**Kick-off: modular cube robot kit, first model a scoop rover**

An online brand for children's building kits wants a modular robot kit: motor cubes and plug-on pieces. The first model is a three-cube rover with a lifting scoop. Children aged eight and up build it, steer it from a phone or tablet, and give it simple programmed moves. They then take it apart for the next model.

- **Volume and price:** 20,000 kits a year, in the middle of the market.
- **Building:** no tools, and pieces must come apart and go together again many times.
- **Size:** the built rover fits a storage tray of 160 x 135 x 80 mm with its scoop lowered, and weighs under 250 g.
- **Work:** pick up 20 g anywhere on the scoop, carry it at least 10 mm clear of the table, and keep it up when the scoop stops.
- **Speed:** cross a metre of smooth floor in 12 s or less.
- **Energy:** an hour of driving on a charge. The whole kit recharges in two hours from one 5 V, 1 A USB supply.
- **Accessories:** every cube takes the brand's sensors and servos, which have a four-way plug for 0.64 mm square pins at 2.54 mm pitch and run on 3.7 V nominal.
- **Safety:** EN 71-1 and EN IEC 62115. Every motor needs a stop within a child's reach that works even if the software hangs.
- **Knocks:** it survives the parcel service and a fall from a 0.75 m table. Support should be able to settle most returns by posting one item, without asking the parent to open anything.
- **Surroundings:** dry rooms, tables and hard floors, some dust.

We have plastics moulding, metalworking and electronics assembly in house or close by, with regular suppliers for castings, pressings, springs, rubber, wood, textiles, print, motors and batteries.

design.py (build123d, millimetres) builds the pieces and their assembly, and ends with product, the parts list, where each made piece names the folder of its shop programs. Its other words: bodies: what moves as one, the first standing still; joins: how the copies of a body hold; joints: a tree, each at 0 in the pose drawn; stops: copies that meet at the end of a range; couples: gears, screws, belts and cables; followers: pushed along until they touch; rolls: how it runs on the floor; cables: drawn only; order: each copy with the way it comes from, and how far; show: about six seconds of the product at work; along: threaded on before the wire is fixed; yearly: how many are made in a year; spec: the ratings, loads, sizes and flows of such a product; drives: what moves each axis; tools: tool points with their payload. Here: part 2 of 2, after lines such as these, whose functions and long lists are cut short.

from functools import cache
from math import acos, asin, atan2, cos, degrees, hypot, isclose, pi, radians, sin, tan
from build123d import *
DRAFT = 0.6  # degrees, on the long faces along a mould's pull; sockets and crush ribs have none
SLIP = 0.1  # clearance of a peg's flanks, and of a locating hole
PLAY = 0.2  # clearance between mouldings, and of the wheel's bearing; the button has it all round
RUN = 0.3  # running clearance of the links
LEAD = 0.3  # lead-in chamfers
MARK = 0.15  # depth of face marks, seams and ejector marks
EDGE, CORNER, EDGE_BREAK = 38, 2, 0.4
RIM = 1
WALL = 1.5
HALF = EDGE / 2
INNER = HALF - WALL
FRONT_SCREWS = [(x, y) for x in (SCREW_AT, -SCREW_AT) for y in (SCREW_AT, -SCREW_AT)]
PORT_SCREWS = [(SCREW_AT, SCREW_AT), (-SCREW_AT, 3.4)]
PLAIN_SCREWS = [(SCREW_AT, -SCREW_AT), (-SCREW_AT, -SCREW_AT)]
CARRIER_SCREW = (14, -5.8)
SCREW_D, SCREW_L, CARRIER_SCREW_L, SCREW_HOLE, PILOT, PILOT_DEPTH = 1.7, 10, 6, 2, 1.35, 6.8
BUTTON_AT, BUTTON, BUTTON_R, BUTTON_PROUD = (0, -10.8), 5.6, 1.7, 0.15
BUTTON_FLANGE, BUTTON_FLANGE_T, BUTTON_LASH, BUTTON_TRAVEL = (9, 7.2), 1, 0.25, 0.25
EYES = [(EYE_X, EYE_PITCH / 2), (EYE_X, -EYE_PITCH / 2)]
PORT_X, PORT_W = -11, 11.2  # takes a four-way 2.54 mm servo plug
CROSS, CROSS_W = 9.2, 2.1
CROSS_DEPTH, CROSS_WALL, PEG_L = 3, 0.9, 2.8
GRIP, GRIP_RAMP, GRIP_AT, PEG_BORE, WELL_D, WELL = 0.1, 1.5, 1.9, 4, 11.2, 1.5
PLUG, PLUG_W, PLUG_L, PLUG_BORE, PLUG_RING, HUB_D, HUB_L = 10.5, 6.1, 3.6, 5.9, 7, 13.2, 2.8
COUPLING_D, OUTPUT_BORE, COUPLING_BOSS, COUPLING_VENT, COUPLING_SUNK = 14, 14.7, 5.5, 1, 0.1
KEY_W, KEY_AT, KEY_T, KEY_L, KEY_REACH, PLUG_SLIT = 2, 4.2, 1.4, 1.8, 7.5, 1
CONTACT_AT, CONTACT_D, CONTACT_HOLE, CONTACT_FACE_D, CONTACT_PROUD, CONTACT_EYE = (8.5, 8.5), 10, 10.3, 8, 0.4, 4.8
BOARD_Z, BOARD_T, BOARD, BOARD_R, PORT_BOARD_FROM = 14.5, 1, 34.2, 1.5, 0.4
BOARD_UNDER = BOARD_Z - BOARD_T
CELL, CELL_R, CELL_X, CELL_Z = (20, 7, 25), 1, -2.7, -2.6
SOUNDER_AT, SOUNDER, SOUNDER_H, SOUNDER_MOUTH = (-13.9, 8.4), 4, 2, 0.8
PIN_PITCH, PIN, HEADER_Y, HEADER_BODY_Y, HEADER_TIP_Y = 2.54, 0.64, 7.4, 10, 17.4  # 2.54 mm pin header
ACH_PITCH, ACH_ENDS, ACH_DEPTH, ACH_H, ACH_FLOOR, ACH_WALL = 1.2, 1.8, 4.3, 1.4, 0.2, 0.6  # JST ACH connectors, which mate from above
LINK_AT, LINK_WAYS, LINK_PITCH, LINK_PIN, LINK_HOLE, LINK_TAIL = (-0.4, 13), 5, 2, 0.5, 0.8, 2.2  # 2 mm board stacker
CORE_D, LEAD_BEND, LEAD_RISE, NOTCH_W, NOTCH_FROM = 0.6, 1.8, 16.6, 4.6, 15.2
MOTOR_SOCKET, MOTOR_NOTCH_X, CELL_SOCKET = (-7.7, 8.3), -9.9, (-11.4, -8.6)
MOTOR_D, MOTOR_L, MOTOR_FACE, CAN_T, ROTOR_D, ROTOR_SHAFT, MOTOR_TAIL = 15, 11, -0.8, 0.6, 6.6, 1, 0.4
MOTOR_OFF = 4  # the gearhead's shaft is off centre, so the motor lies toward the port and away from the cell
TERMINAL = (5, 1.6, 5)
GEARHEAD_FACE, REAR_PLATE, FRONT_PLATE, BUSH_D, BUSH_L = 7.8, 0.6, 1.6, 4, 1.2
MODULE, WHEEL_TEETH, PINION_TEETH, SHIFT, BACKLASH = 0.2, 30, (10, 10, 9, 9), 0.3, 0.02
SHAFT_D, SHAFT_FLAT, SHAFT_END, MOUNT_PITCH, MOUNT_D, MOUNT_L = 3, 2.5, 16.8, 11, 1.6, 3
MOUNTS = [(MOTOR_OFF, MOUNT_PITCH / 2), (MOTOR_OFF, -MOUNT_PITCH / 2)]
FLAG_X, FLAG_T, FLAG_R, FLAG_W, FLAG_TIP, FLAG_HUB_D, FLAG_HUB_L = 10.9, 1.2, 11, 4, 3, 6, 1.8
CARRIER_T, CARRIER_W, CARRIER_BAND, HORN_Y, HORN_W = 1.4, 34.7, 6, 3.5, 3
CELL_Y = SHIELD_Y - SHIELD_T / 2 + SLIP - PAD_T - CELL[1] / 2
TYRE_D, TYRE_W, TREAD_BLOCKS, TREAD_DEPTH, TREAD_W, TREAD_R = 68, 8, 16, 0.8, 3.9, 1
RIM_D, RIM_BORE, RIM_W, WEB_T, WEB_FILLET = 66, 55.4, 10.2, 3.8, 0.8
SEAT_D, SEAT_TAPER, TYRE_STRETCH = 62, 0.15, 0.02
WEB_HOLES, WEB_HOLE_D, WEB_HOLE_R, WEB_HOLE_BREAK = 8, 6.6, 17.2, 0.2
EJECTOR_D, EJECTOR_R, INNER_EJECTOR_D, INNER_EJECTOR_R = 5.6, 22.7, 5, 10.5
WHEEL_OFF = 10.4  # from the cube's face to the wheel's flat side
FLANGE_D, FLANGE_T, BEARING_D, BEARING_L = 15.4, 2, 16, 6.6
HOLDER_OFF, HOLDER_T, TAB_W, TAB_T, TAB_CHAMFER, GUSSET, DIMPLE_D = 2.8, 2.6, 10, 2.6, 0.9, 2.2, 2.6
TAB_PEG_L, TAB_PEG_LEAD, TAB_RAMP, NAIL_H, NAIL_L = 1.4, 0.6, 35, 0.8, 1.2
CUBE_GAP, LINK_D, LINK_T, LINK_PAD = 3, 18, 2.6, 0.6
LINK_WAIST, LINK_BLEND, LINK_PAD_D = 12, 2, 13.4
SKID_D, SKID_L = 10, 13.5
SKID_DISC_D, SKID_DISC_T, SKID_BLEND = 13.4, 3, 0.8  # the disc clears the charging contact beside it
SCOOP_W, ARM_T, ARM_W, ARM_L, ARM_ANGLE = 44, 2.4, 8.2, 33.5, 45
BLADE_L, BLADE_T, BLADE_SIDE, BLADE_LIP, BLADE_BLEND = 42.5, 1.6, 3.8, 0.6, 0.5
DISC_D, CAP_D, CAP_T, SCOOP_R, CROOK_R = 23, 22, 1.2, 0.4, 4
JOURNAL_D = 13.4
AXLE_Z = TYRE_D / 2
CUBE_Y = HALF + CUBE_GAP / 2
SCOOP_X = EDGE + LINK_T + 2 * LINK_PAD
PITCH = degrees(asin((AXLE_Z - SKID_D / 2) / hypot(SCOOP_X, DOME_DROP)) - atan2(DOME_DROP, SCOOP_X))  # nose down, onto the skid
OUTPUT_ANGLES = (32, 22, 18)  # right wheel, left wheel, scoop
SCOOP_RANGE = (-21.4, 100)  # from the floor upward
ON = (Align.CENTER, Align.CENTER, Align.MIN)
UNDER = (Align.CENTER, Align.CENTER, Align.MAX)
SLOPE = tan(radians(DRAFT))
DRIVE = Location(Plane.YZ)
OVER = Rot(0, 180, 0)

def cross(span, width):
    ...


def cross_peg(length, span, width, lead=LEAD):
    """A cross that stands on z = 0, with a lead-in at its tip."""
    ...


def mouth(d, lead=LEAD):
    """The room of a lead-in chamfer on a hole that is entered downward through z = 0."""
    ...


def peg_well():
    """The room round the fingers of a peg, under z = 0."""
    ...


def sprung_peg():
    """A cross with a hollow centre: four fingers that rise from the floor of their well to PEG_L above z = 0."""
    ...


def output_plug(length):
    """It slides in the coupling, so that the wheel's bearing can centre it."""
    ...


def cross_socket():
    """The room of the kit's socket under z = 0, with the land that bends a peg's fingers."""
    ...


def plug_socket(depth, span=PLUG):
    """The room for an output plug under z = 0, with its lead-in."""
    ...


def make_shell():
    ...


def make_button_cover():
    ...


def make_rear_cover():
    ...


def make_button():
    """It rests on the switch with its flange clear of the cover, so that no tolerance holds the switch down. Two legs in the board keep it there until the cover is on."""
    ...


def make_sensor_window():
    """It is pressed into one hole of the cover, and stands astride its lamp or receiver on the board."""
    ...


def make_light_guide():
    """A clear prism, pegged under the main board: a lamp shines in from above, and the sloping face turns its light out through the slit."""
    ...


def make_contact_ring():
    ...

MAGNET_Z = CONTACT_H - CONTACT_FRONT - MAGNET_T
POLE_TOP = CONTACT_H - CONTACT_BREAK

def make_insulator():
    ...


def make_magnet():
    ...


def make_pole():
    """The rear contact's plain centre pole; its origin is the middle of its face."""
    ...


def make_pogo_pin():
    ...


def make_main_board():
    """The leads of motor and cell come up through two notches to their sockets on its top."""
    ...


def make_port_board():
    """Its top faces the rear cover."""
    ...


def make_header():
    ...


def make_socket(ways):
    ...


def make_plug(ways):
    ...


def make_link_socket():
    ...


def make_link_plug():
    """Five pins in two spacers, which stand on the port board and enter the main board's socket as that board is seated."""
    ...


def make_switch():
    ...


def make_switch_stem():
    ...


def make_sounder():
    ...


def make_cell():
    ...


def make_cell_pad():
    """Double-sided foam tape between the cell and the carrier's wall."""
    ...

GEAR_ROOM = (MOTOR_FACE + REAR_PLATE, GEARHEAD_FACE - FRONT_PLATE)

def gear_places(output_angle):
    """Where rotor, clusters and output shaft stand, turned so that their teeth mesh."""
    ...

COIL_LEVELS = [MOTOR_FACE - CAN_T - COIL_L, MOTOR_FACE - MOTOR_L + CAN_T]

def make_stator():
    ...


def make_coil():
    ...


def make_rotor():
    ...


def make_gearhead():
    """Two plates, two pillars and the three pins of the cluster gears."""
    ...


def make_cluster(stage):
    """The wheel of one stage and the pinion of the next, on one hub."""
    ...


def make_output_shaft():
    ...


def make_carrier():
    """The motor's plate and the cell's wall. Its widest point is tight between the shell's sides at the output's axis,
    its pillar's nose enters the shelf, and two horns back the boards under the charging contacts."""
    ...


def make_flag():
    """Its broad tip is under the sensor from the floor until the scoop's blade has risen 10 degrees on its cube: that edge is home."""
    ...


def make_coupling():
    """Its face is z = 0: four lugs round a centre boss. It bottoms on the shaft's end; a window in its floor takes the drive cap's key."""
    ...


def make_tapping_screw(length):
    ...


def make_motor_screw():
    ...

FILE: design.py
# ---------------------------------------------------------------- wheels
@cache
def make_wheel():
    """Its flat side is z = 0. The hub in the dish is a second way to plug it into a cube."""
    flange, floor = (RIM_W - TYRE_W) / 2, CROSS_DEPTH + RIM
    with BuildPart() as wheel:
        with BuildSketch(Plane.XZ):
            Polygon((0, 0), (RIM_D / 2, 0), (RIM_D / 2, flange - SEAT_TAPER), (SEAT_D / 2, flange), (SEAT_D / 2, RIM_W - flange),
                    (RIM_D / 2, RIM_W - flange + SEAT_TAPER), (RIM_D / 2, RIM_W), (RIM_BORE / 2, RIM_W),
                    (RIM_BORE / 2 - 2 * SLOPE * RIM_W, WEB_T), (HUB_D / 2 + 2 * SLOPE * HUB_L, WEB_T), (HUB_D / 2, RIM_W - PLUG_L), (0, RIM_W - PLUG_L), align=None)
            hub_root, rim_root = vertices().filter_by_position(Axis.Y, WEB_T, WEB_T).sort_by(Axis.X)
            fillet(rim_root, WEB_FILLET)
            fillet(vertices().sort_by_distance(hub_root)[0], EDGE_BREAK)
            fillet(vertices().filter_by_position(Axis.X, RIM_BORE / 2, RIM_D).filter_by(lambda v: v.Y in (0, RIM_W)), LEAD)
        revolve()
        with Locations((0, 0, RIM_W - PLUG_L)):
            add(output_plug(PLUG_L))
        with BuildSketch(Plane.XY.offset(RIM_W)):
            Circle(PLUG_BORE / 2)
        extrude(amount=RIM_W - floor, dir=(0, 0, -1), taper=DRAFT, mode=Mode.SUBTRACT)
        with Locations((0, 0, RIM_W)):
            Hole(PLUG_RING / 2, MARK)
        add(cross_socket(), rotation=(0, 180, 0), mode=Mode.SUBTRACT)
        with PolarLocations(WEB_HOLE_R, WEB_HOLES):
            Cone(WEB_HOLE_D / 2 - 2 * SLOPE * WEB_T, WEB_HOLE_D / 2, WEB_T, align=ON, mode=Mode.SUBTRACT)
        fillet(wheel.edges().filter_by(GeomType.CIRCLE).filter_by(lambda edge: isclose(edge.radius, WEB_HOLE_D / 2)), WEB_HOLE_BREAK)
        with BuildSketch(Plane.XY.offset(WEB_T)):
            with PolarLocations(EJECTOR_R, WEB_HOLES, 180 / WEB_HOLES):
                Circle(EJECTOR_D / 2)
            with PolarLocations(INNER_EJECTOR_R, 4, 45):
                Circle(INNER_EJECTOR_D / 2)
        extrude(amount=-MARK, mode=Mode.SUBTRACT)
    return wheel.part


@cache
def make_tyre():
    notch_l = pi * TYRE_D / TREAD_BLOCKS / 2
    with BuildPart() as tyre:
        Cylinder(TYRE_D / 2, TYRE_W)
        fillet(tyre.edges().filter_by(GeomType.CIRCLE), EDGE_BREAK)
        Hole(SEAT_D * (1 - TYRE_STRETCH) / 2)  # the bore as moulded, the tread as fitted
        with BuildPart(mode=Mode.PRIVATE) as notch:
            with BuildSketch(Plane.YZ.offset(TYRE_D / 2)):
                RectangleRounded(notch_l, 2 * TREAD_W, TREAD_R)
            extrude(amount=-2 * TREAD_DEPTH)
            Cylinder(TYRE_D / 2 - TREAD_DEPTH, 2 * TYRE_W, mode=Mode.SUBTRACT)
        for side, start in ((-1, 0), (1, 180 / TREAD_BLOCKS)):
            with Locations((0, 0, side * TYRE_W / 2)), PolarLocations(0, TREAD_BLOCKS, start):
                add(notch.part, mode=Mode.SUBTRACT)
    return tyre.part


@cache
def make_axle():
    """A journal between output and wheel, which its flange keeps in the holder; z = 0 is the cube's face."""
    flange = HOLDER_OFF - PLAY
    with BuildPart() as axle:
        with BuildSketch(Plane.XZ):
            Polygon((0, -COUPLING_SUNK), (HUB_D / 2, -COUPLING_SUNK), (HUB_D / 2, flange), (HUB_D / 2 - (WHEEL_OFF - flange) * SLOPE, WHEEL_OFF), (0, WHEEL_OFF), align=None)
            chamfer(vertices().sort_by_distance((HUB_D, WHEEL_OFF))[0], LEAD)
            with Locations((0, flange)):
                Rectangle(FLANGE_D / 2, FLANGE_T, align=(Align.MIN, Align.MAX))
        revolve()
        with Locations((0, 0, WHEEL_OFF)):
            add(peg_well(), mode=Mode.SUBTRACT)
            add(sprung_peg())
        with Locations((0, 0, -COUPLING_SUNK)):
            add(output_plug(PLUG_L - COUPLING_SUNK), rotation=(0, 180, 0))
        with BuildSketch(Plane.XY.offset(-PLUG_L)):
            Circle(PLUG_BORE / 2)
        extrude(amount=PLUG_L + WHEEL_OFF - WELL - WALL, taper=DRAFT, mode=Mode.SUBTRACT)
    return axle.part


# ---------------------------------------------------------------- links
def crowned(length, thickness):
    """The section of a wall that is drafted both ways from its middle."""
    thin = thickness / 2 - length / 2 * SLOPE
    with BuildSketch() as section:
        Polygon((0, thickness / 2), (-length / 2, thin), (-length / 2, -thin), (0, -thickness / 2), (length / 2, -thin), (length / 2, thin), align=None)
    return section.sketch


def holder_tab():
    """A tab that lies on z = 0, with its peg at the origin and its root toward +y."""
    reach = HALF + HOLDER_OFF + HOLDER_T / 2
    with BuildPart() as tab:
        with BuildSketch():
            Circle(TAB_W / 2)
            Rectangle(TAB_W, reach, align=(Align.CENTER, Align.MIN))
        extrude(amount=TAB_T)
        chamfer(tab.edges().group_by(Axis.Z)[-1].sort_by(Axis.Y)[:-1], TAB_CHAMFER)
        extrude(Plane.XZ * Pos(Y=TAB_T / 2) * crowned(TAB_W, TAB_T), reach, both=True, mode=Mode.INTERSECT)
        with Locations((0, 0, LEAD)):
            add(cross_peg(TAB_PEG_L + LEAD, CROSS - PLAY, CROSS_W - PLAY, TAB_PEG_LEAD), rotation=(0, 180, 0))
        # a nail lifts the tab by the gap under its tip; from there a ramp, which spreads the tabs, runs down the peg, whose square back holds
        tip, depth = -TAB_W / 2, TAB_PEG_L + LEAD
        run = (NAIL_H + depth) / tan(radians(TAB_RAMP))
        with BuildSketch(Plane.YZ) as ramp:
            Polygon((tip, NAIL_H), (tip, -depth), (tip + NAIL_L + run, -depth), (tip + NAIL_L, NAIL_H), align=None)
        loft([Pos(X=x, Z=abs(x) * 2 * SLOPE) * ramp.sketch for x in (-TAB_W / 2, 0, TAB_W / 2)], ruled=True, mode=Mode.SUBTRACT)
        with Locations((0, 0, TAB_T)):
            Cone(DIMPLE_D / 4, DIMPLE_D / 2, PLAY, align=UNDER, mode=Mode.SUBTRACT)
    return tab.part


@cache
def make_holder():
    """A clip round the cube, whose centre is its origin. Its boss is the wheel's plain bearing."""
    top, mid = HALF + TAB_T - (TAB_W / 2 - TAB_CHAMFER) * SLOPE, HALF + HOLDER_OFF + HOLDER_T / 2
    with BuildPart() as holder:
        with BuildSketch(Plane.XZ.offset(-mid)):
            Polygon((0, 0), (HALF, 0), (HALF, HALF - HALF * SLOPE), (TAB_W / 2 + GUSSET, HALF), (TAB_W / 2 - TAB_CHAMFER, top), (0, HALF + TAB_T), align=None)
            mirror(about=Plane.YZ)
            mirror(about=Plane.XZ)
        extrude(amount=HOLDER_T / 2, both=True)
        extrude(Pos(Y=mid) * crowned(EDGE, HOLDER_T), EDGE, both=True, mode=Mode.INTERSECT)
        # the bearing, whose bore has the journal's draft
        with Locations(Plane.XZ.offset(-HALF - HOLDER_OFF)):
            Cylinder(BEARING_D / 2, BEARING_L, align=UNDER)
            Cone((HUB_D + PLAY) / 2 - BEARING_L * SLOPE, (HUB_D + PLAY) / 2, BEARING_L, align=UNDER, mode=Mode.SUBTRACT)
            add(mouth(HUB_D + PLAY), mode=Mode.SUBTRACT)
        with Locations(Pos(Z=HALF), OVER * Pos(Z=HALF)):
            add(holder_tab())
    return holder.part


@cache
def make_centre_link():
    """Two pegs under it for the drive cubes, one on top for the scoop's cube."""
    with BuildPart() as link:
        with BuildSketch():
            Rectangle(2 * CUBE_Y, LINK_WAIST)
            with GridLocations(CUBE_Y, 0, 3, 1):
                Circle(LINK_D / 2)
            fillet(vertices().filter_by(lambda v: abs(v.Y) > RIM), LINK_BLEND)
        extrude(amount=LINK_T / 2, both=True)
        fillet(link.edges().filter_by(Plane.XY), LEAD)
        with Locations(Pos(Z=LINK_T / 2), *[OVER * Pos(x, 0, LINK_T / 2) for x in (CUBE_Y, -CUBE_Y)]):
            Cylinder(LINK_PAD_D / 2, LINK_PAD, align=ON)
            with Locations((0, 0, LINK_PAD)):
                add(peg_well(), mode=Mode.SUBTRACT)
                add(sprung_peg())
    return link.part


@cache
def make_skid():
    """z = 0 is the cube's underside. The post is cored through the middle of its peg."""
    post = SKID_L - SKID_D / 2
    with BuildPart() as skid:
        with BuildSketch(Plane.XZ):
            with BuildLine():
                Polyline((0, -post - SKID_D / 2), (0, 0), (SKID_DISC_D / 2, 0), (SKID_DISC_D / 2, -SKID_DISC_T),
                         (SKID_D / 2 + post * SLOPE, -SKID_DISC_T), (SKID_D / 2, -post))
                RadiusArc((SKID_D / 2, -post), (0, -post - SKID_D / 2), SKID_D / 2)
            make_face()
            fillet(vertices().sort_by_distance((SKID_D / 2, -SKID_DISC_T))[0], SKID_BLEND)
        revolve()
        add(peg_well(), mode=Mode.SUBTRACT)
        add(sprung_peg())
        with BuildSketch(Plane.XY.offset(-WELL)):
            Circle(PEG_BORE / 2 - LEAD)
        extrude(amount=post + PEG_BORE / 2 - WELL, dir=(0, 0, -1), taper=DRAFT, mode=Mode.SUBTRACT)
    return skid.part


# ---------------------------------------------------------------- scoop
ALONG_ARM, ACROSS_ARM = Vector(1, 0).rotate(Axis.Z, -ARM_ANGLE), Vector(0, 1).rotate(Axis.Z, -ARM_ANGLE)
HEEL = ALONG_ARM * ARM_L - ACROSS_ARM * ARM_W / 2


def scoop_room(floor, top=DISC_D, blend=0):
    """The room between the arms, from floor upward, with its draft and the blend along its floor."""
    half, high = SCOOP_W / 2 - ARM_T, top - HEEL.Y
    with BuildPart() as room:
        with BuildSketch(Plane.YZ):
            Polygon((half + (floor - HEEL.Y) * SLOPE, floor), (half + high * SLOPE, top), (-half - high * SLOPE, top),
                    (-half - (floor - HEEL.Y) * SLOPE, floor), align=None)
            if blend:
                fillet(vertices().group_by(Axis.Y)[0], blend)
        extrude(amount=2 * (ARM_L + BLADE_L), both=True)
    return room.part


@cache
def make_scoop():
    """The pivot is the y axis; the driven arm is at -y."""
    lip = HEEL + Vector(BLADE_L, 0)
    crook = HEEL + Vector(ARM_W / sin(radians(ARM_ANGLE)) - BLADE_SIDE / tan(radians(ARM_ANGLE)), BLADE_SIDE)
    with BuildPart() as scoop:
        with BuildSketch(Plane.XZ):
            Polygon(-ACROSS_ARM * ARM_W / 2, HEEL, lip, lip + Vector(0, BLADE_SIDE), crook, ACROSS_ARM * ARM_W / 2, align=None)
            Circle(DISC_D / 2)
            fillet(vertices().filter_by(lambda v: v.Y < DISC_D / 4 and abs(v.Y) > RIM / 10 and Vector(v) != crook), BLADE_LIP)
            fillet(vertices().sort_by_distance(crook)[0], CROOK_R)
        extrude(amount=SCOOP_W / 2, both=True)
        fillet(scoop.edges().filter_by(Plane.XZ), SCOOP_R)
        add(scoop_room(HEEL.Y + BLADE_T, blend=BLADE_BLEND), mode=Mode.SUBTRACT)
        add(split(scoop_room(HEEL.Y - BLADE_T), Plane.YZ.offset(HEEL.X + BLADE_LIP), Keep.BOTTOM, mode=Mode.PRIVATE), mode=Mode.SUBTRACT)
        with Locations(Plane.XZ.offset(SCOOP_W / 2)):
            add(plug_socket(ARM_T, PLUG + 2 * GRIP + PLAY), mode=Mode.SUBTRACT)
            Box(KEY_REACH + PLAY, KEY_W + PLAY, ARM_T, align=(Align.MIN, Align.CENTER, Align.MAX), mode=Mode.SUBTRACT)
        with Locations(Plane.XZ.offset(-SCOOP_W / 2)):
            Hole((JOURNAL_D + RUN) / 2, ARM_T)
            add(mouth(JOURNAL_D + RUN), rotation=(0, 180, 0), mode=Mode.SUBTRACT)
    return scoop.part


def cap():
    with BuildPart() as head:
        Cylinder(CAP_D / 2, CAP_T, align=ON)
        fillet(head.edges().group_by(Axis.Z)[-1], SCOOP_R + LEAD)
    return head.part


@cache
def make_drive_cap():
    """Its plug passes through the scoop's arm, and is slit into four fingers that hold in the coupling with about 7 N.
    A rib keys it in the arm and a tooth in the coupling, so that the scoop goes on at one angle to the home flag."""
    neck = SCOOP_W / 2 - HALF
    length = neck + PLUG_L
    with BuildPart() as pin:
        add(cross_peg(length, PLUG + 2 * GRIP + 2 * neck * SLOPE, PLUG_W - SLIP + 2 * ARM_T * SLOPE), rotation=(0, 180, 0))
        with BuildSketch(Plane.XY.offset(-length)):
            Circle(PLUG_BORE / 2)
            add(cross(2 * PLUG, PLUG_SLIT + 2 * length * SLOPE), rotation=45)
        extrude(amount=length, taper=DRAFT, mode=Mode.SUBTRACT)
        with Locations((KEY_AT, 0)):
            Box(KEY_REACH - KEY_AT, KEY_W, ARM_T, align=(Align.MIN, Align.CENTER, Align.MAX))
            Box(KEY_T, KEY_W, length + KEY_L, align=UNDER)
        chamfer(pin.edges().group_by(Axis.Z)[0], LEAD)
        add(cap())
    return pin.part


@cache
def make_idle_pivot():
    """The far arm turns on its journal."""
    length = SCOOP_W / 2 - HALF + RUN
    with BuildPart() as pivot:
        add(cap())
        Cylinder(JOURNAL_D / 2, length, align=UNDER)
        chamfer(pivot.edges().group_by(Axis.Z)[0], LEAD)
        with Locations(Pos(Z=-length) * OVER):
            add(peg_well(), mode=Mode.SUBTRACT)
            add(sprung_peg())
        with BuildSketch(Plane.XY.offset(CAP_T)):
            Circle(JOURNAL_D / 2 - WALL)
        extrude(amount=CAP_T + length - WELL - WALL, dir=(0, 0, -1), taper=DRAFT, mode=Mode.SUBTRACT)
    return pivot.part


# ---------------------------------------------------------------- where things stand
CHASSIS = Pos(Z=AXLE_Z) * Rot(Y=PITCH)
CUBES = [  # right, left, front
    CHASSIS * Location(Plane((0, -CUBE_Y, 0), x_dir=(0, -1, 0), z_dir=(-1, 0, 0))),
    CHASSIS * Location(Plane((0, CUBE_Y, 0), x_dir=(0, 1, 0), z_dir=(-1, 0, 0))),
    CHASSIS * Location(Plane((SCOOP_X, 0, 0), x_dir=(0, -1, 0), z_dir=(0, 0, 1)))]
AXES = ["right wheel", "left wheel", "scoop"]
TRAINS = [[cube * place for place in gear_places(angle)] for cube, angle in zip(CUBES, OUTPUT_ANGLES)]
OUTPUTS = [train[-1] for train in TRAINS]
SCOOP_AT = CHASSIS * Pos(X=SCOOP_X) * Rot(Y=-OUTPUT_ANGLES[2])
behind = lambda at, z: Pos(*at, -z) * OVER
CONTACTS = [place for cube in CUBES for place in (cube * Pos(*CONTACT_AT, BOARD_Z), cube * behind(CONTACT_AT, BOARD_Z))]
MOTOR_PLUG, CELL_PLUG = Pos(*MOTOR_SOCKET, BOARD_Z), Pos(*CELL_SOCKET, BOARD_Z) * Rot(Z=90)

if __name__ == "__main__":
    assembly = Compound(children=[
        *[cube * make_shell() for cube in CUBES],  # Cube shell
        *[cube * Pos(Z=INNER) * make_button_cover() for cube in CUBES],  # Button cover
        *[cube * behind((0, 0), INNER) * make_rear_cover() for cube in CUBES],  # Rear cover
        *[cube * Pos(*BUTTON_AT, INNER - BUTTON_LASH) * make_button() for cube in CUBES],  # Button
        *[cube * Pos(*at, INNER) * make_sensor_window() for cube in CUBES for at in EYES],  # Sensor window
        *[cube * Rot(Z=turn) * make_light_guide() for cube in CUBES for turn in (0, 180)],  # Light guide
        *[cube * place * make_tapping_screw(SCREW_L) for cube in CUBES for place in [Pos(*at, INNER) for at in FRONT_SCREWS] + [behind(at, INNER) for at in PORT_SCREWS + PLAIN_SCREWS]],  # Cover screw
        *[cube * behind(CARRIER_SCREW, INNER) * make_tapping_screw(CARRIER_SCREW_L) for cube in CUBES],  # Carrier screw
        *[place * make_contact_ring() for place in CONTACTS],  # Contact ring
        *[place * Pos(Z=MAGNET_Z) * make_magnet() for place in CONTACTS],  # Contact magnet
        *[place * make_insulator() for place in CONTACTS],  # Contact insulator
        *[place * Pos(Z=POLE_TOP) * make_pogo_pin() for place in CONTACTS[::2]],  # Pogo pin
        *[place * Pos(Z=POLE_TOP) * make_pole() for place in CONTACTS[1::2]],  # Contact pole
        *[cube * Pos(Z=BOARD_UNDER) * make_main_board() for cube in CUBES],  # Main board
        *[cube * behind((0, 0), BOARD_UNDER) * make_port_board() for cube in CUBES],  # Port board
        *[cube * behind((PORT_X, HEADER_Y), BOARD_Z) * make_header() for cube in CUBES],  # Port header
        *[cube * Pos(*BUTTON_AT, BOARD_Z) * make_switch() for cube in CUBES],  # Power switch
        *[cube * Pos(*BUTTON_AT, BOARD_Z) * make_switch_stem() for cube in CUBES],  # Switch stem
        *[cube * Pos(*SOUNDER_AT, BOARD_Z) * make_sounder() for cube in CUBES],  # Sounder
        *[cube * MOTOR_PLUG * make_socket(4) for cube in CUBES],  # Motor socket
        *[cube * MOTOR_PLUG * make_plug(4) for cube in CUBES],  # Motor plug
        *[cube * CELL_PLUG * make_socket(3) for cube in CUBES],  # Cell socket
        *[cube * CELL_PLUG * make_plug(3) for cube in CUBES],  # Cell plug
        *[cube * Pos(*LINK_AT, BOARD_UNDER) * OVER * make_link_socket() for cube in CUBES],  # Link socket
        *[cube * Pos(*LINK_AT, -BOARD_UNDER) * make_link_plug() for cube in CUBES],  # Link plug
        *[cube * Pos(CELL_X, CELL_Y, CELL_Z) * make_cell() for cube in CUBES],  # Cell
        *[cube * Pos(CELL_X, CELL_Y + CELL[1] / 2, CELL_Z) * Rot(X=-90) * make_cell_pad() for cube in CUBES],  # Cell pad
        *[cube * DRIVE * Pos(Z=GEARHEAD_FACE) * make_carrier() for cube in CUBES],  # Motor carrier
        *[cube * DRIVE * Pos(*at, GEARHEAD_FACE + CARRIER_T) * make_motor_screw() for cube in CUBES for at in MOUNTS],  # Motor screw
        *[cube * DRIVE * Pos(X=MOTOR_OFF) * make_stator() for cube in CUBES],  # Motor stator
        *[cube * DRIVE * Pos(MOTOR_OFF, 0, z) * make_coil() for cube in CUBES for z in COIL_LEVELS],  # Motor coil
        *[train[0] * make_rotor() for train in TRAINS],  # Motor rotor
        *[cube * DRIVE * make_gearhead() for cube in CUBES],  # Gearhead frame
        *[train[1] * make_cluster(0) for train in TRAINS],  # First gear
        *[train[2] * make_cluster(1) for train in TRAINS],  # Second gear
        *[train[3] * make_cluster(2) for train in TRAINS],  # Third gear
        *[output * make_output_shaft() for output in OUTPUTS],  # Output shaft
        *[output * Pos(Z=FLAG_X) * make_flag() for output in OUTPUTS],  # Home flag
        *[output * Pos(Z=HALF - COUPLING_SUNK) * make_coupling() for output in OUTPUTS],  # Coupling
        *[output * Pos(Z=HALF) * make_axle() for output in OUTPUTS[:2]],  # Axle
        *[output * Pos(Z=HALF + WHEEL_OFF) * make_wheel() for output in OUTPUTS[:2]],  # Wheel
        *[output * Pos(Z=HALF + WHEEL_OFF + RIM_W / 2) * make_tyre() for output in OUTPUTS[:2]],  # Tyre
        *[CHASSIS * Pos(Y=side * CUBE_Y) * Rot(X=90 - 90 * side) * make_holder() for side in (-1, 1)],  # Wheel holder
        CHASSIS * Pos(X=SCOOP_X / 2) * DRIVE * make_centre_link(),  # Centre link-1
        CHASSIS * Pos(SCOOP_X, 0, -HALF) * make_skid(),  # Skid-1
        SCOOP_AT * make_scoop(),  # Scoop-1
        OUTPUTS[2] * Pos(Z=SCOOP_W / 2) * make_drive_cap(),  # Drive cap-1
        CHASSIS * Pos(SCOOP_X, SCOOP_W / 2 + RUN) * Rot(X=-90) * make_idle_pivot(),  # Idle pivot-1
    ])


# ---------------------------------------------------------------- the product
def point(place, *at):
    return [round(v, 3) for v in (place * Pos(*at)).position]


def way(place, *along):
    return [round(v, 4) for v in (place * Pos(*along)).position - place.position]


def flat_lead(cube, colours, route):
    """Cores side by side at the plugs' pitch. Each station, in the cube's axes: point, heading, and the way across the lead."""
    offsets = [(k - (len(colours) - 1) / 2) * ACH_PITCH for k in range(len(colours))]
    return [{"d": CORE_D, "finish": f"{colour} plastic",
             "through": [["chassis", point(cube, *(Vector(at) + offset * Vector(across))), way(cube, *along)] for at, along, across in route]}
            for colour, offset in zip(colours, offsets)]


def made(folder, material, finish):
    return {"folder": folder, "material": material, "finish": finish}


def bought(name, material, finish, grams, **more):
    return {"bought": name, "material": material, "finish": finish, "grams": grams, **more}


BLACK, YELLOW = "#1d1d20 plastic", "#fdb827 plastic"
STEPPER = "geared stepper motor 15 mm, two phases, 18 deg, 3.7 V 30 ohm, with 100:1 spur gearbox and offset shaft"
TACT = "tactile switch 5.2 x 5.2 x 1.5, 12 V 50 mA, 1.6 N"
pieces = {
    "Cube shell": made("cube_shell", "ABS", BLACK),
    "Button cover": made("button_cover", "ABS", BLACK),
    "Rear cover": made("rear_cover", "ABS", BLACK),
    "Button": made("button", "ABS", YELLOW),
    "Sensor window": made("sensor_window", "PC", "#2a2326 plastic"),  # dyed to pass infrared only
    "Light guide": made("light_guide", "PC", "clear"),
    "Cover screw": {"bought": f"TAPPING {SCREW_D}x{SCREW_L}", "finish": "blackened steel"},
    "Carrier screw": {"bought": f"TAPPING {SCREW_D}x{CARRIER_SCREW_L}", "finish": "zinc steel"},
    "Contact ring": made("contact_ring", "brass C360", "nickel"),
    "Contact magnet": bought("ring magnet NdFeB N35EH, 200 C, 8 x 5 x 3", "neodymium", "nickel", 0.7),
    "Contact insulator": made("contact_insulator", "PBT-GF30", BLACK),
    "Pogo pin": bought("pogo pin 1.5 mm, gold plated, 2 A, 0.5 N at 1 mm", "brass", "gold", 0.1),
    "Contact pole": made("contact_pole", "brass C260", "gold"),
    "Main board": made("main_board", "FR4", "green"),
    "Port board": made("port_board", "FR4", "green"),
    "Port header": bought("pin header 1 x 4, 2.54 mm, right angle, 3 A", "brass", "tin", 0.3),
    "Power switch": bought(TACT, "steel", "stainless steel", 0.08),
    "Switch stem": bought(TACT, "brass", "brass", 0.02),
    # sounder, sockets and plugs are of heat-resistant polyamides
    "Sounder": bought("magnetic sounder 4 x 4 x 2, 3 V 42 ohm", "PA6", "black plastic", 0.1),
    "Motor socket": bought("JST ACH socket BM04B-ACHSS-A-GAN, 1.5 A", "PA6", "white plastic", 0.05),
    "Motor plug": bought("JST ACH plug ACHR-04V-A-S, 1.5 A", "PA6", "white plastic", 0.05),
    "Cell socket": bought("JST ACH socket BM03B-ACHSS-GAN, 2 A", "PA6", "white plastic", 0.04),
    "Cell plug": bought("JST ACH plug ACHR-03V-S, 2 A", "PA6", "white plastic", 0.04),
    "Link socket": bought("pin socket 1 x 5, 2 mm, 4.3 high, 2 A", "PA6", "black plastic", 0.2),
    "Link plug": bought("board stacking pin header 1 x 5, 2 mm, 22.4 high, 2 A", "brass", "gold", 0.4),
    "Cell": bought("lithium-ion pouch cell 702025, 3.7 V 300 mAh, with protection circuit and thermistor", "aluminium", "aluminium", 6.5),
    "Cell pad": made("cell_pad", "foam", "dark grey foam"),
    "Motor carrier": made("motor_carrier", "ABS", BLACK),
    "Motor screw": {"bought": f"ISO7045 M{MOUNT_D}x{MOUNT_L}"},  # with a nylon locking patch
    "Motor stator": bought(STEPPER, "steel", "zinc steel", 4.5),
    "Motor coil": bought(STEPPER, "copper", "copper", 1.6),
    "Motor rotor": bought(STEPPER, "steel", "dark grey steel", 1.7),
    "Gearhead frame": bought(STEPPER, "brass", "brass", 3.4, threads=[
        {"male": False, "d": MOUNT_D, "pitch": 0.35, "from": [*at, GEARHEAD_FACE], "to": [*at, GEAR_ROOM[1]]} for at in MOUNTS]),
    "First gear": bought(STEPPER, "steel", "steel", 0.3),
    "Second gear": bought(STEPPER, "steel", "steel", 0.3),
    "Third gear": bought(STEPPER, "steel", "steel", 0.3),
    "Output shaft": bought(STEPPER, "steel", "steel", 0.9),
    "Home flag": made("home_flag", "acetal (POM)", "white plastic"),  # filled with titanium white, which reflects infrared
    "Coupling": made("coupling", "acetal (POM)", "#e4e2de plastic"),
    "Axle": made("axle", "acetal (POM)", BLACK),
    "Wheel": made("wheel", "ABS", BLACK),
    "Tyre": made("tyre", "TPE", "#fdc23a plastic"),
    "Wheel holder": made("wheel_holder", "ABS", BLACK),
    "Centre link": made("centre_link", "ABS", BLACK),
    "Skid": made("skid", "ABS", BLACK),
    "Scoop": made("scoop", "PC", YELLOW),
    "Drive cap": made("drive_cap", "ABS", YELLOW),
    "Idle pivot": made("idle_pivot", "acetal (POM)", YELLOW),
}

bodies, joints, couples, followers, stops, drives, joins, cables, order = {"chassis": []}, [], [], [], [], [], [], [], []
# The axles are keyed in their couplings by their cross plugs, and the holders keep them there; the scoop is keyed on the drive cap, under its head
RIDERS = [["Axle-1", "Wheel-1", "Tyre-1"], ["Axle-2", "Wheel-2", "Tyre-2"], ["Drive cap-1", "Scoop-1"]]
UP, DOWN, OUT, IN, TO_PORT, FROM_PORT = (0, 0, 1), (0, 0, -1), (1, 0, 0), (-1, 0, 0), (0, 1, 0), (0, -1, 0)  # in a cube's own axes
GEARS = ["Motor rotor", "First gear", "Second gear", "Third gear", "Output shaft"]
RATED, PEAK, SPEED = 0.033, 0.045, 180

# Both leads run under the main board, far from the gears, and stand up through its notches while it is seated; then their plugs are pressed on from above
MOTOR_X, WIRE_Z = MOTOR_FACE - MOTOR_L / 2, BOARD_Z + (ACH_H + ACH_FLOOR) / 2
LANE_Z, TURN_AT, TERMINAL_Y = WIRE_Z - 2 * LEAD_BEND, LEAD_RISE - LEAD_BEND, MOTOR_OFF - TERMINAL[0] / 2
MOTOR_LEAD = [(at, along, OUT) for at, along in (
    ((MOTOR_X, TERMINAL_Y, LANE_Z - 2 * LEAD_BEND), FROM_PORT), ((MOTOR_X, TERMINAL_Y - 2 * LEAD_BEND, LANE_Z - 2 * LEAD_BEND), FROM_PORT),
    ((MOTOR_X, TERMINAL_Y - 3 * LEAD_BEND, LANE_Z - LEAD_BEND), UP), ((MOTOR_X, TERMINAL_Y - 2 * LEAD_BEND, LANE_Z), TO_PORT),
    ((MOTOR_NOTCH_X, MOTOR_SOCKET[1], LANE_Z), TO_PORT), ((MOTOR_NOTCH_X, TURN_AT, LANE_Z), TO_PORT), ((MOTOR_NOTCH_X, LEAD_RISE, LANE_Z + LEAD_BEND), UP),
    ((MOTOR_NOTCH_X, TURN_AT, WIRE_Z), FROM_PORT), ((MOTOR_SOCKET[0], MOTOR_SOCKET[1] + ACH_DEPTH / 2, WIRE_Z), FROM_PORT))]
CELL_LEAD = [((x, CELL_SOCKET[1], z), along, TO_PORT) for x, z, along in (
    (MOTOR_X, CELL_Z + CELL[2] / 2, UP), (MOTOR_X - LEAD_BEND, LANE_Z, IN), (-TURN_AT, LANE_Z, IN), (-LEAD_RISE, LANE_Z + LEAD_BEND, UP),
    (-TURN_AT, WIRE_Z, OUT), (CELL_SOCKET[0] - ACH_DEPTH / 2, WIRE_Z, OUT))]

# Electrics of each cube; no cable leaves a cube.
#   VBUS  5 V 1 A from either charging contact; feeds the charger (0.27 A), and the other contact through a resetting 1.1 A fuse and the 2 A board stacker.
#   VBAT  3.7 V from the protected cell through the cell lead (thermistor, minus, plus), 2 A plug; feeds the motor driver, sounder and regulator.
#   VSW   VBAT through a transistor that is off in standby; feeds identity lamps, home sensor and, by the stacker and a resetting 0.5 A fuse, the port.
#   +3V0  3 V 0.25 A from the regulator; feeds the radio controller, the stop latch, the motion sensor and the proximity pair.
#   Stepper: two phases from a dual H-bridge through the motor lead, chopped at 0.09 A, so 0.59 W when warm. No brake, no encoder.
#   The cell's thermistor goes to the charger and to the controller, which stops the motor at 50 C.
#   Home sensor, proximity pair and motion sensor sit on the main board. The port's two signals reach it by the stacker, a level shifter and a divider.
#   Stop: the button clears a latch that holds the driver asleep, whatever the controller does; the controller also stops the motor on loss of the radio link.
for n, (cube, axis, train) in enumerate(zip(CUBES, AXES, TRAINS), 1):
    one = lambda name: f"{name}-{n}"
    two = lambda name: [f"{name}-{2 * n - 1}", f"{name}-{2 * n}"]
    put = lambda names, along, travel: {"put": names, "from": way(cube, *along), "travel": travel}

    bodies[axis] = [one("Output shaft"), one("Home flag"), one("Coupling"), *RIDERS[n - 1]]
    joints.append({"name": axis, "type": "hinge", "on": "chassis", "moves": axis, "at": point(cube, HALF, 0, 0),
                   "axis": [0, -1, 0] if axis == "scoop" else [0, 1, 0], **({"range": list(SCOOP_RANGE)} if axis == "scoop" else {})})
    drives.append({"joint": axis, "by": [one("Motor stator"), one("Motor rotor")], "rated": RATED, "peak": PEAK, "speed": SPEED, "brake": False})
    shafts = [f"{axis} {gear.lower()}" for gear in GEARS[:4]] + [axis]
    for k in (3, 2, 1, 0):
        bodies[shafts[k]] = [one(GEARS[k])]
        joints.append({"name": shafts[k], "type": "hinge", "on": "chassis", "moves": shafts[k], "at": point(train[k], 0, 0, 0), "axis": joints[-1]["axis"]})
        couples.append({"follows": shafts[k], "drive": shafts[k + 1], "ratio": -WHEEL_TEETH / PINION_TEETH[k], "between": [one(GEARS[k]), one(GEARS[k + 1])]})
    button, switch = f"{axis} button", f"{axis} switch"
    for name, copy, start in ((button, one("Button"), -BUTTON_LASH), (switch, one("Switch stem"), 0)):
        bodies[name] = [copy]
        joints.append({"name": name, "type": "slide", "on": "chassis", "moves": name, "at": point(cube, *BUTTON_AT, HALF), "axis": way(cube, *DOWN), "range": [start, BUTTON_TRAVEL]})
    followers.append({"joint": switch, "between": [one("Switch stem"), one("Button")], "toward": -1})
    stops += [{"joint": button, "at": -BUTTON_LASH, "between": [one("Button"), one("Button cover")]},
              {"joint": switch, "at": BUTTON_TRAVEL, "between": [one("Switch stem"), one("Power switch")]}]

    boards, poles = [one("Main board"), one("Port board")], [one("Pogo pin"), one("Contact pole")]
    contacts = list(zip(two("Contact ring"), two("Contact magnet"), two("Contact insulator"), poles, boards, (UP, DOWN), (DOWN, UP)))
    for ring, magnet, insulator, pole, board, outward, inward in contacts:
        # soldered last, with tin-bismuth at 170 C, which the magnet bears; the board then shuts the insulator in
        joins += [[insulator, ring, "press"], [ring, board, "solder"], [pole, board, "solder"]]
        order.append({"group": f"{board} contact", "steps": [{"put": [ring]}, put([magnet], inward, 8), put([insulator], inward, 8), put([pole], outward, 10)]})
    joins += [[one(name), one("Main board"), "solder"] for name in ("Power switch", "Sounder", "Motor socket", "Cell socket", "Link socket")]
    joins += [[one(name), one("Port board"), "solder"] for name in ("Port header", "Link plug")]
    # the plugs hold by their contacts' springs and a friction lock
    joins += [[one(f"{name} plug"), one(f"{name} socket"), "press"] for name in ("Motor", "Cell", "Link")]
    joins += [[guide, one("Main board"), "press"] for guide in two("Light guide")] + [[window, one("Button cover"), "press"] for window in two("Sensor window")]
    joins += [[one("Home flag"), one("Output shaft"), "press"], [one("Coupling"), one("Output shaft"), "press"]]
    joins += [[one("Cell"), one("Cell pad"), "glue"], [one("Cell pad"), one("Motor carrier"), "glue"]]  # the pad is self-adhesive

    screws = [f"Cover screw-{8 * (n - 1) + k}" for k in range(1, 9)]
    # The cube stands button side up until that cover is screwed on, and is then turned over; the coupling goes on once the drive is screwed down
    order += [
        {"group": f"main board {n}", "steps": [
            {"put": [one("Main board")]}, put([one("Motor socket"), one("Cell socket"), one("Sounder")], UP, 8), put([one("Power switch"), one("Switch stem")], UP, 8),
            put([one("Link socket")], DOWN, 8), put([f"@{boards[0]} contact"], UP, 10), put(two("Light guide"), DOWN, 8)]},
        {"group": f"port board {n}", "steps": [
            {"put": [one("Port board")]}, put([one("Link plug")], UP, 8), put([one("Port header")], DOWN, 8), put([f"@{boards[1]} contact"], DOWN, 10)]},
        {"group": f"drive {n}", "steps": [
            {"put": [one("Motor stator"), *two("Motor coil"), one("Gearhead frame"), *map(one, GEARS)]},
            put([one("Motor carrier")], OUT, 35), put(two("Motor screw"), OUT, 15), put([one("Home flag")], OUT, 10),
            put([one("Cell pad")], FROM_PORT, 15), put([one("Cell")], FROM_PORT, 15)]},
        {"group": f"button cover {n}", "steps": [{"put": [one("Button cover")]}, put(two("Sensor window"), DOWN, 8)]},
        {"group": f"cube {n}", "steps": [
            {"put": [one("Cube shell")]}, put([f"@drive {n}"], UP, 40), put([f"@main board {n}"], UP, 15),
            put([one("Motor plug"), one("Cell plug")], UP, 5), put([one("Button")], UP, 10), put([f"@button cover {n}"], UP, 10), put(screws[:4], UP, 15),
            put([f"@port board {n}"], DOWN, 35), put([one("Rear cover")], DOWN, 10), put([*screws[4:], one("Carrier screw")], DOWN, 15),
            put([one("Coupling")], OUT, 12)]}]

    cables += flat_lead(cube, ("blue", "black", "red", "yellow"), MOTOR_LEAD)
    cables += flat_lead(cube, ("white", "black", "red"), CELL_LEAD)

FORWARD, BACKWARD = way(CHASSIS, 1, 0, 0), way(CHASSIS, -1, 0, 0)
for n in (1, 2):
    joins += [[f"Wheel-{n}", f"Axle-{n}", "press"], [f"Wheel holder-{n}", f"Cube shell-{n}", "snap"]]
    joins += [[f"Tyre-{n}", f"Wheel-{n}", "press"]]  # stretched over the flange into its groove
    outward = way(CUBES[n - 1], 1, 0, 0)
    order += [{"group": f"holder {n}", "steps": [{"put": [f"Wheel holder-{n}"]}, {"put": [f"Axle-{n}"], "from": way(CUBES[n - 1], *IN), "travel": 40}]},
              {"group": f"wheel {n}", "steps": [{"put": [f"Wheel-{n}"]}, {"put": [f"Tyre-{n}"], "from": outward, "travel": 15}]}]
joins += [["Centre link-1", mate, "press"] for mate in ("Rear cover-1", "Rear cover-2", "Cube shell-3")]
joins += [["Skid-1", "Rear cover-3", "press"], ["Idle pivot-1", "Cube shell-3", "press"], ["Drive cap-1", "Coupling-3", "press"]]
# Every button stays within reach: the drive cubes' face the rear, the front cube's faces up
order += [
    {"group": "lifter", "steps": [
        {"put": ["@cube 3"]}, {"put": ["Skid-1"], "from": way(CHASSIS, 0, 0, -1), "travel": 10}, {"put": ["Scoop-1"], "from": FORWARD, "travel": 40},
        {"put": ["Drive cap-1"], "from": [0, -1, 0], "travel": 12}, {"put": ["Idle pivot-1"], "from": [0, 1, 0], "travel": 12}]},
    {"put": ["Centre link-1"]},
    {"put": ["@cube 1"], "from": BACKWARD, "travel": 20}, {"put": ["@cube 2"], "from": BACKWARD, "travel": 45},
    {"put": ["@holder 1"], "from": [0, -1, 0], "travel": 30}, {"put": ["@holder 2"], "from": [0, 1, 0], "travel": 30},
    {"put": ["@lifter"], "from": FORWARD, "travel": 20},
    {"put": ["@wheel 1"], "from": [0, -1, 0], "travel": 15}, {"put": ["@wheel 2"], "from": [0, 1, 0], "travel": 15}]

product = {
    "name": "Three-cube rover with lifting scoop",
    "yearly": 20000,
    "pieces": pieces, "bodies": bodies, "joins": joins, "joints": joints, "couples": couples, "followers": followers, "stops": stops,
    "drives": drives, "cables": cables, "order": order,
    "tools": [{"on": "Scoop-1", "at": point(SCOOP_AT, HEEL.X + BLADE_L * 2 / 3, 0, HEEL.Y + BLADE_T), "payload_kg": 0.02}],
    "rolls": {"along": [1, 0, 0], "wheels": [["right wheel", "Tyre-1"], ["left wheel", "Tyre-2"]]},
    "show": [{"move": {"scoop": SCOOP_RANGE[0] + 0.5}, "seconds": 0.5}, {"move": {"roll": 110}, "seconds": 1.6}, {"move": {"scoop": 10}, "seconds": 0.5},
             {"move": {"roll": 0}, "seconds": 1.6}, {"move": {"scoop": SCOOP_RANGE[1]}, "seconds": 1}, {"move": {"scoop": 0}, "seconds": 1}],
    "spec": {"size": [144, 120, 68], "grams": 195, "volts": 3.7},
}
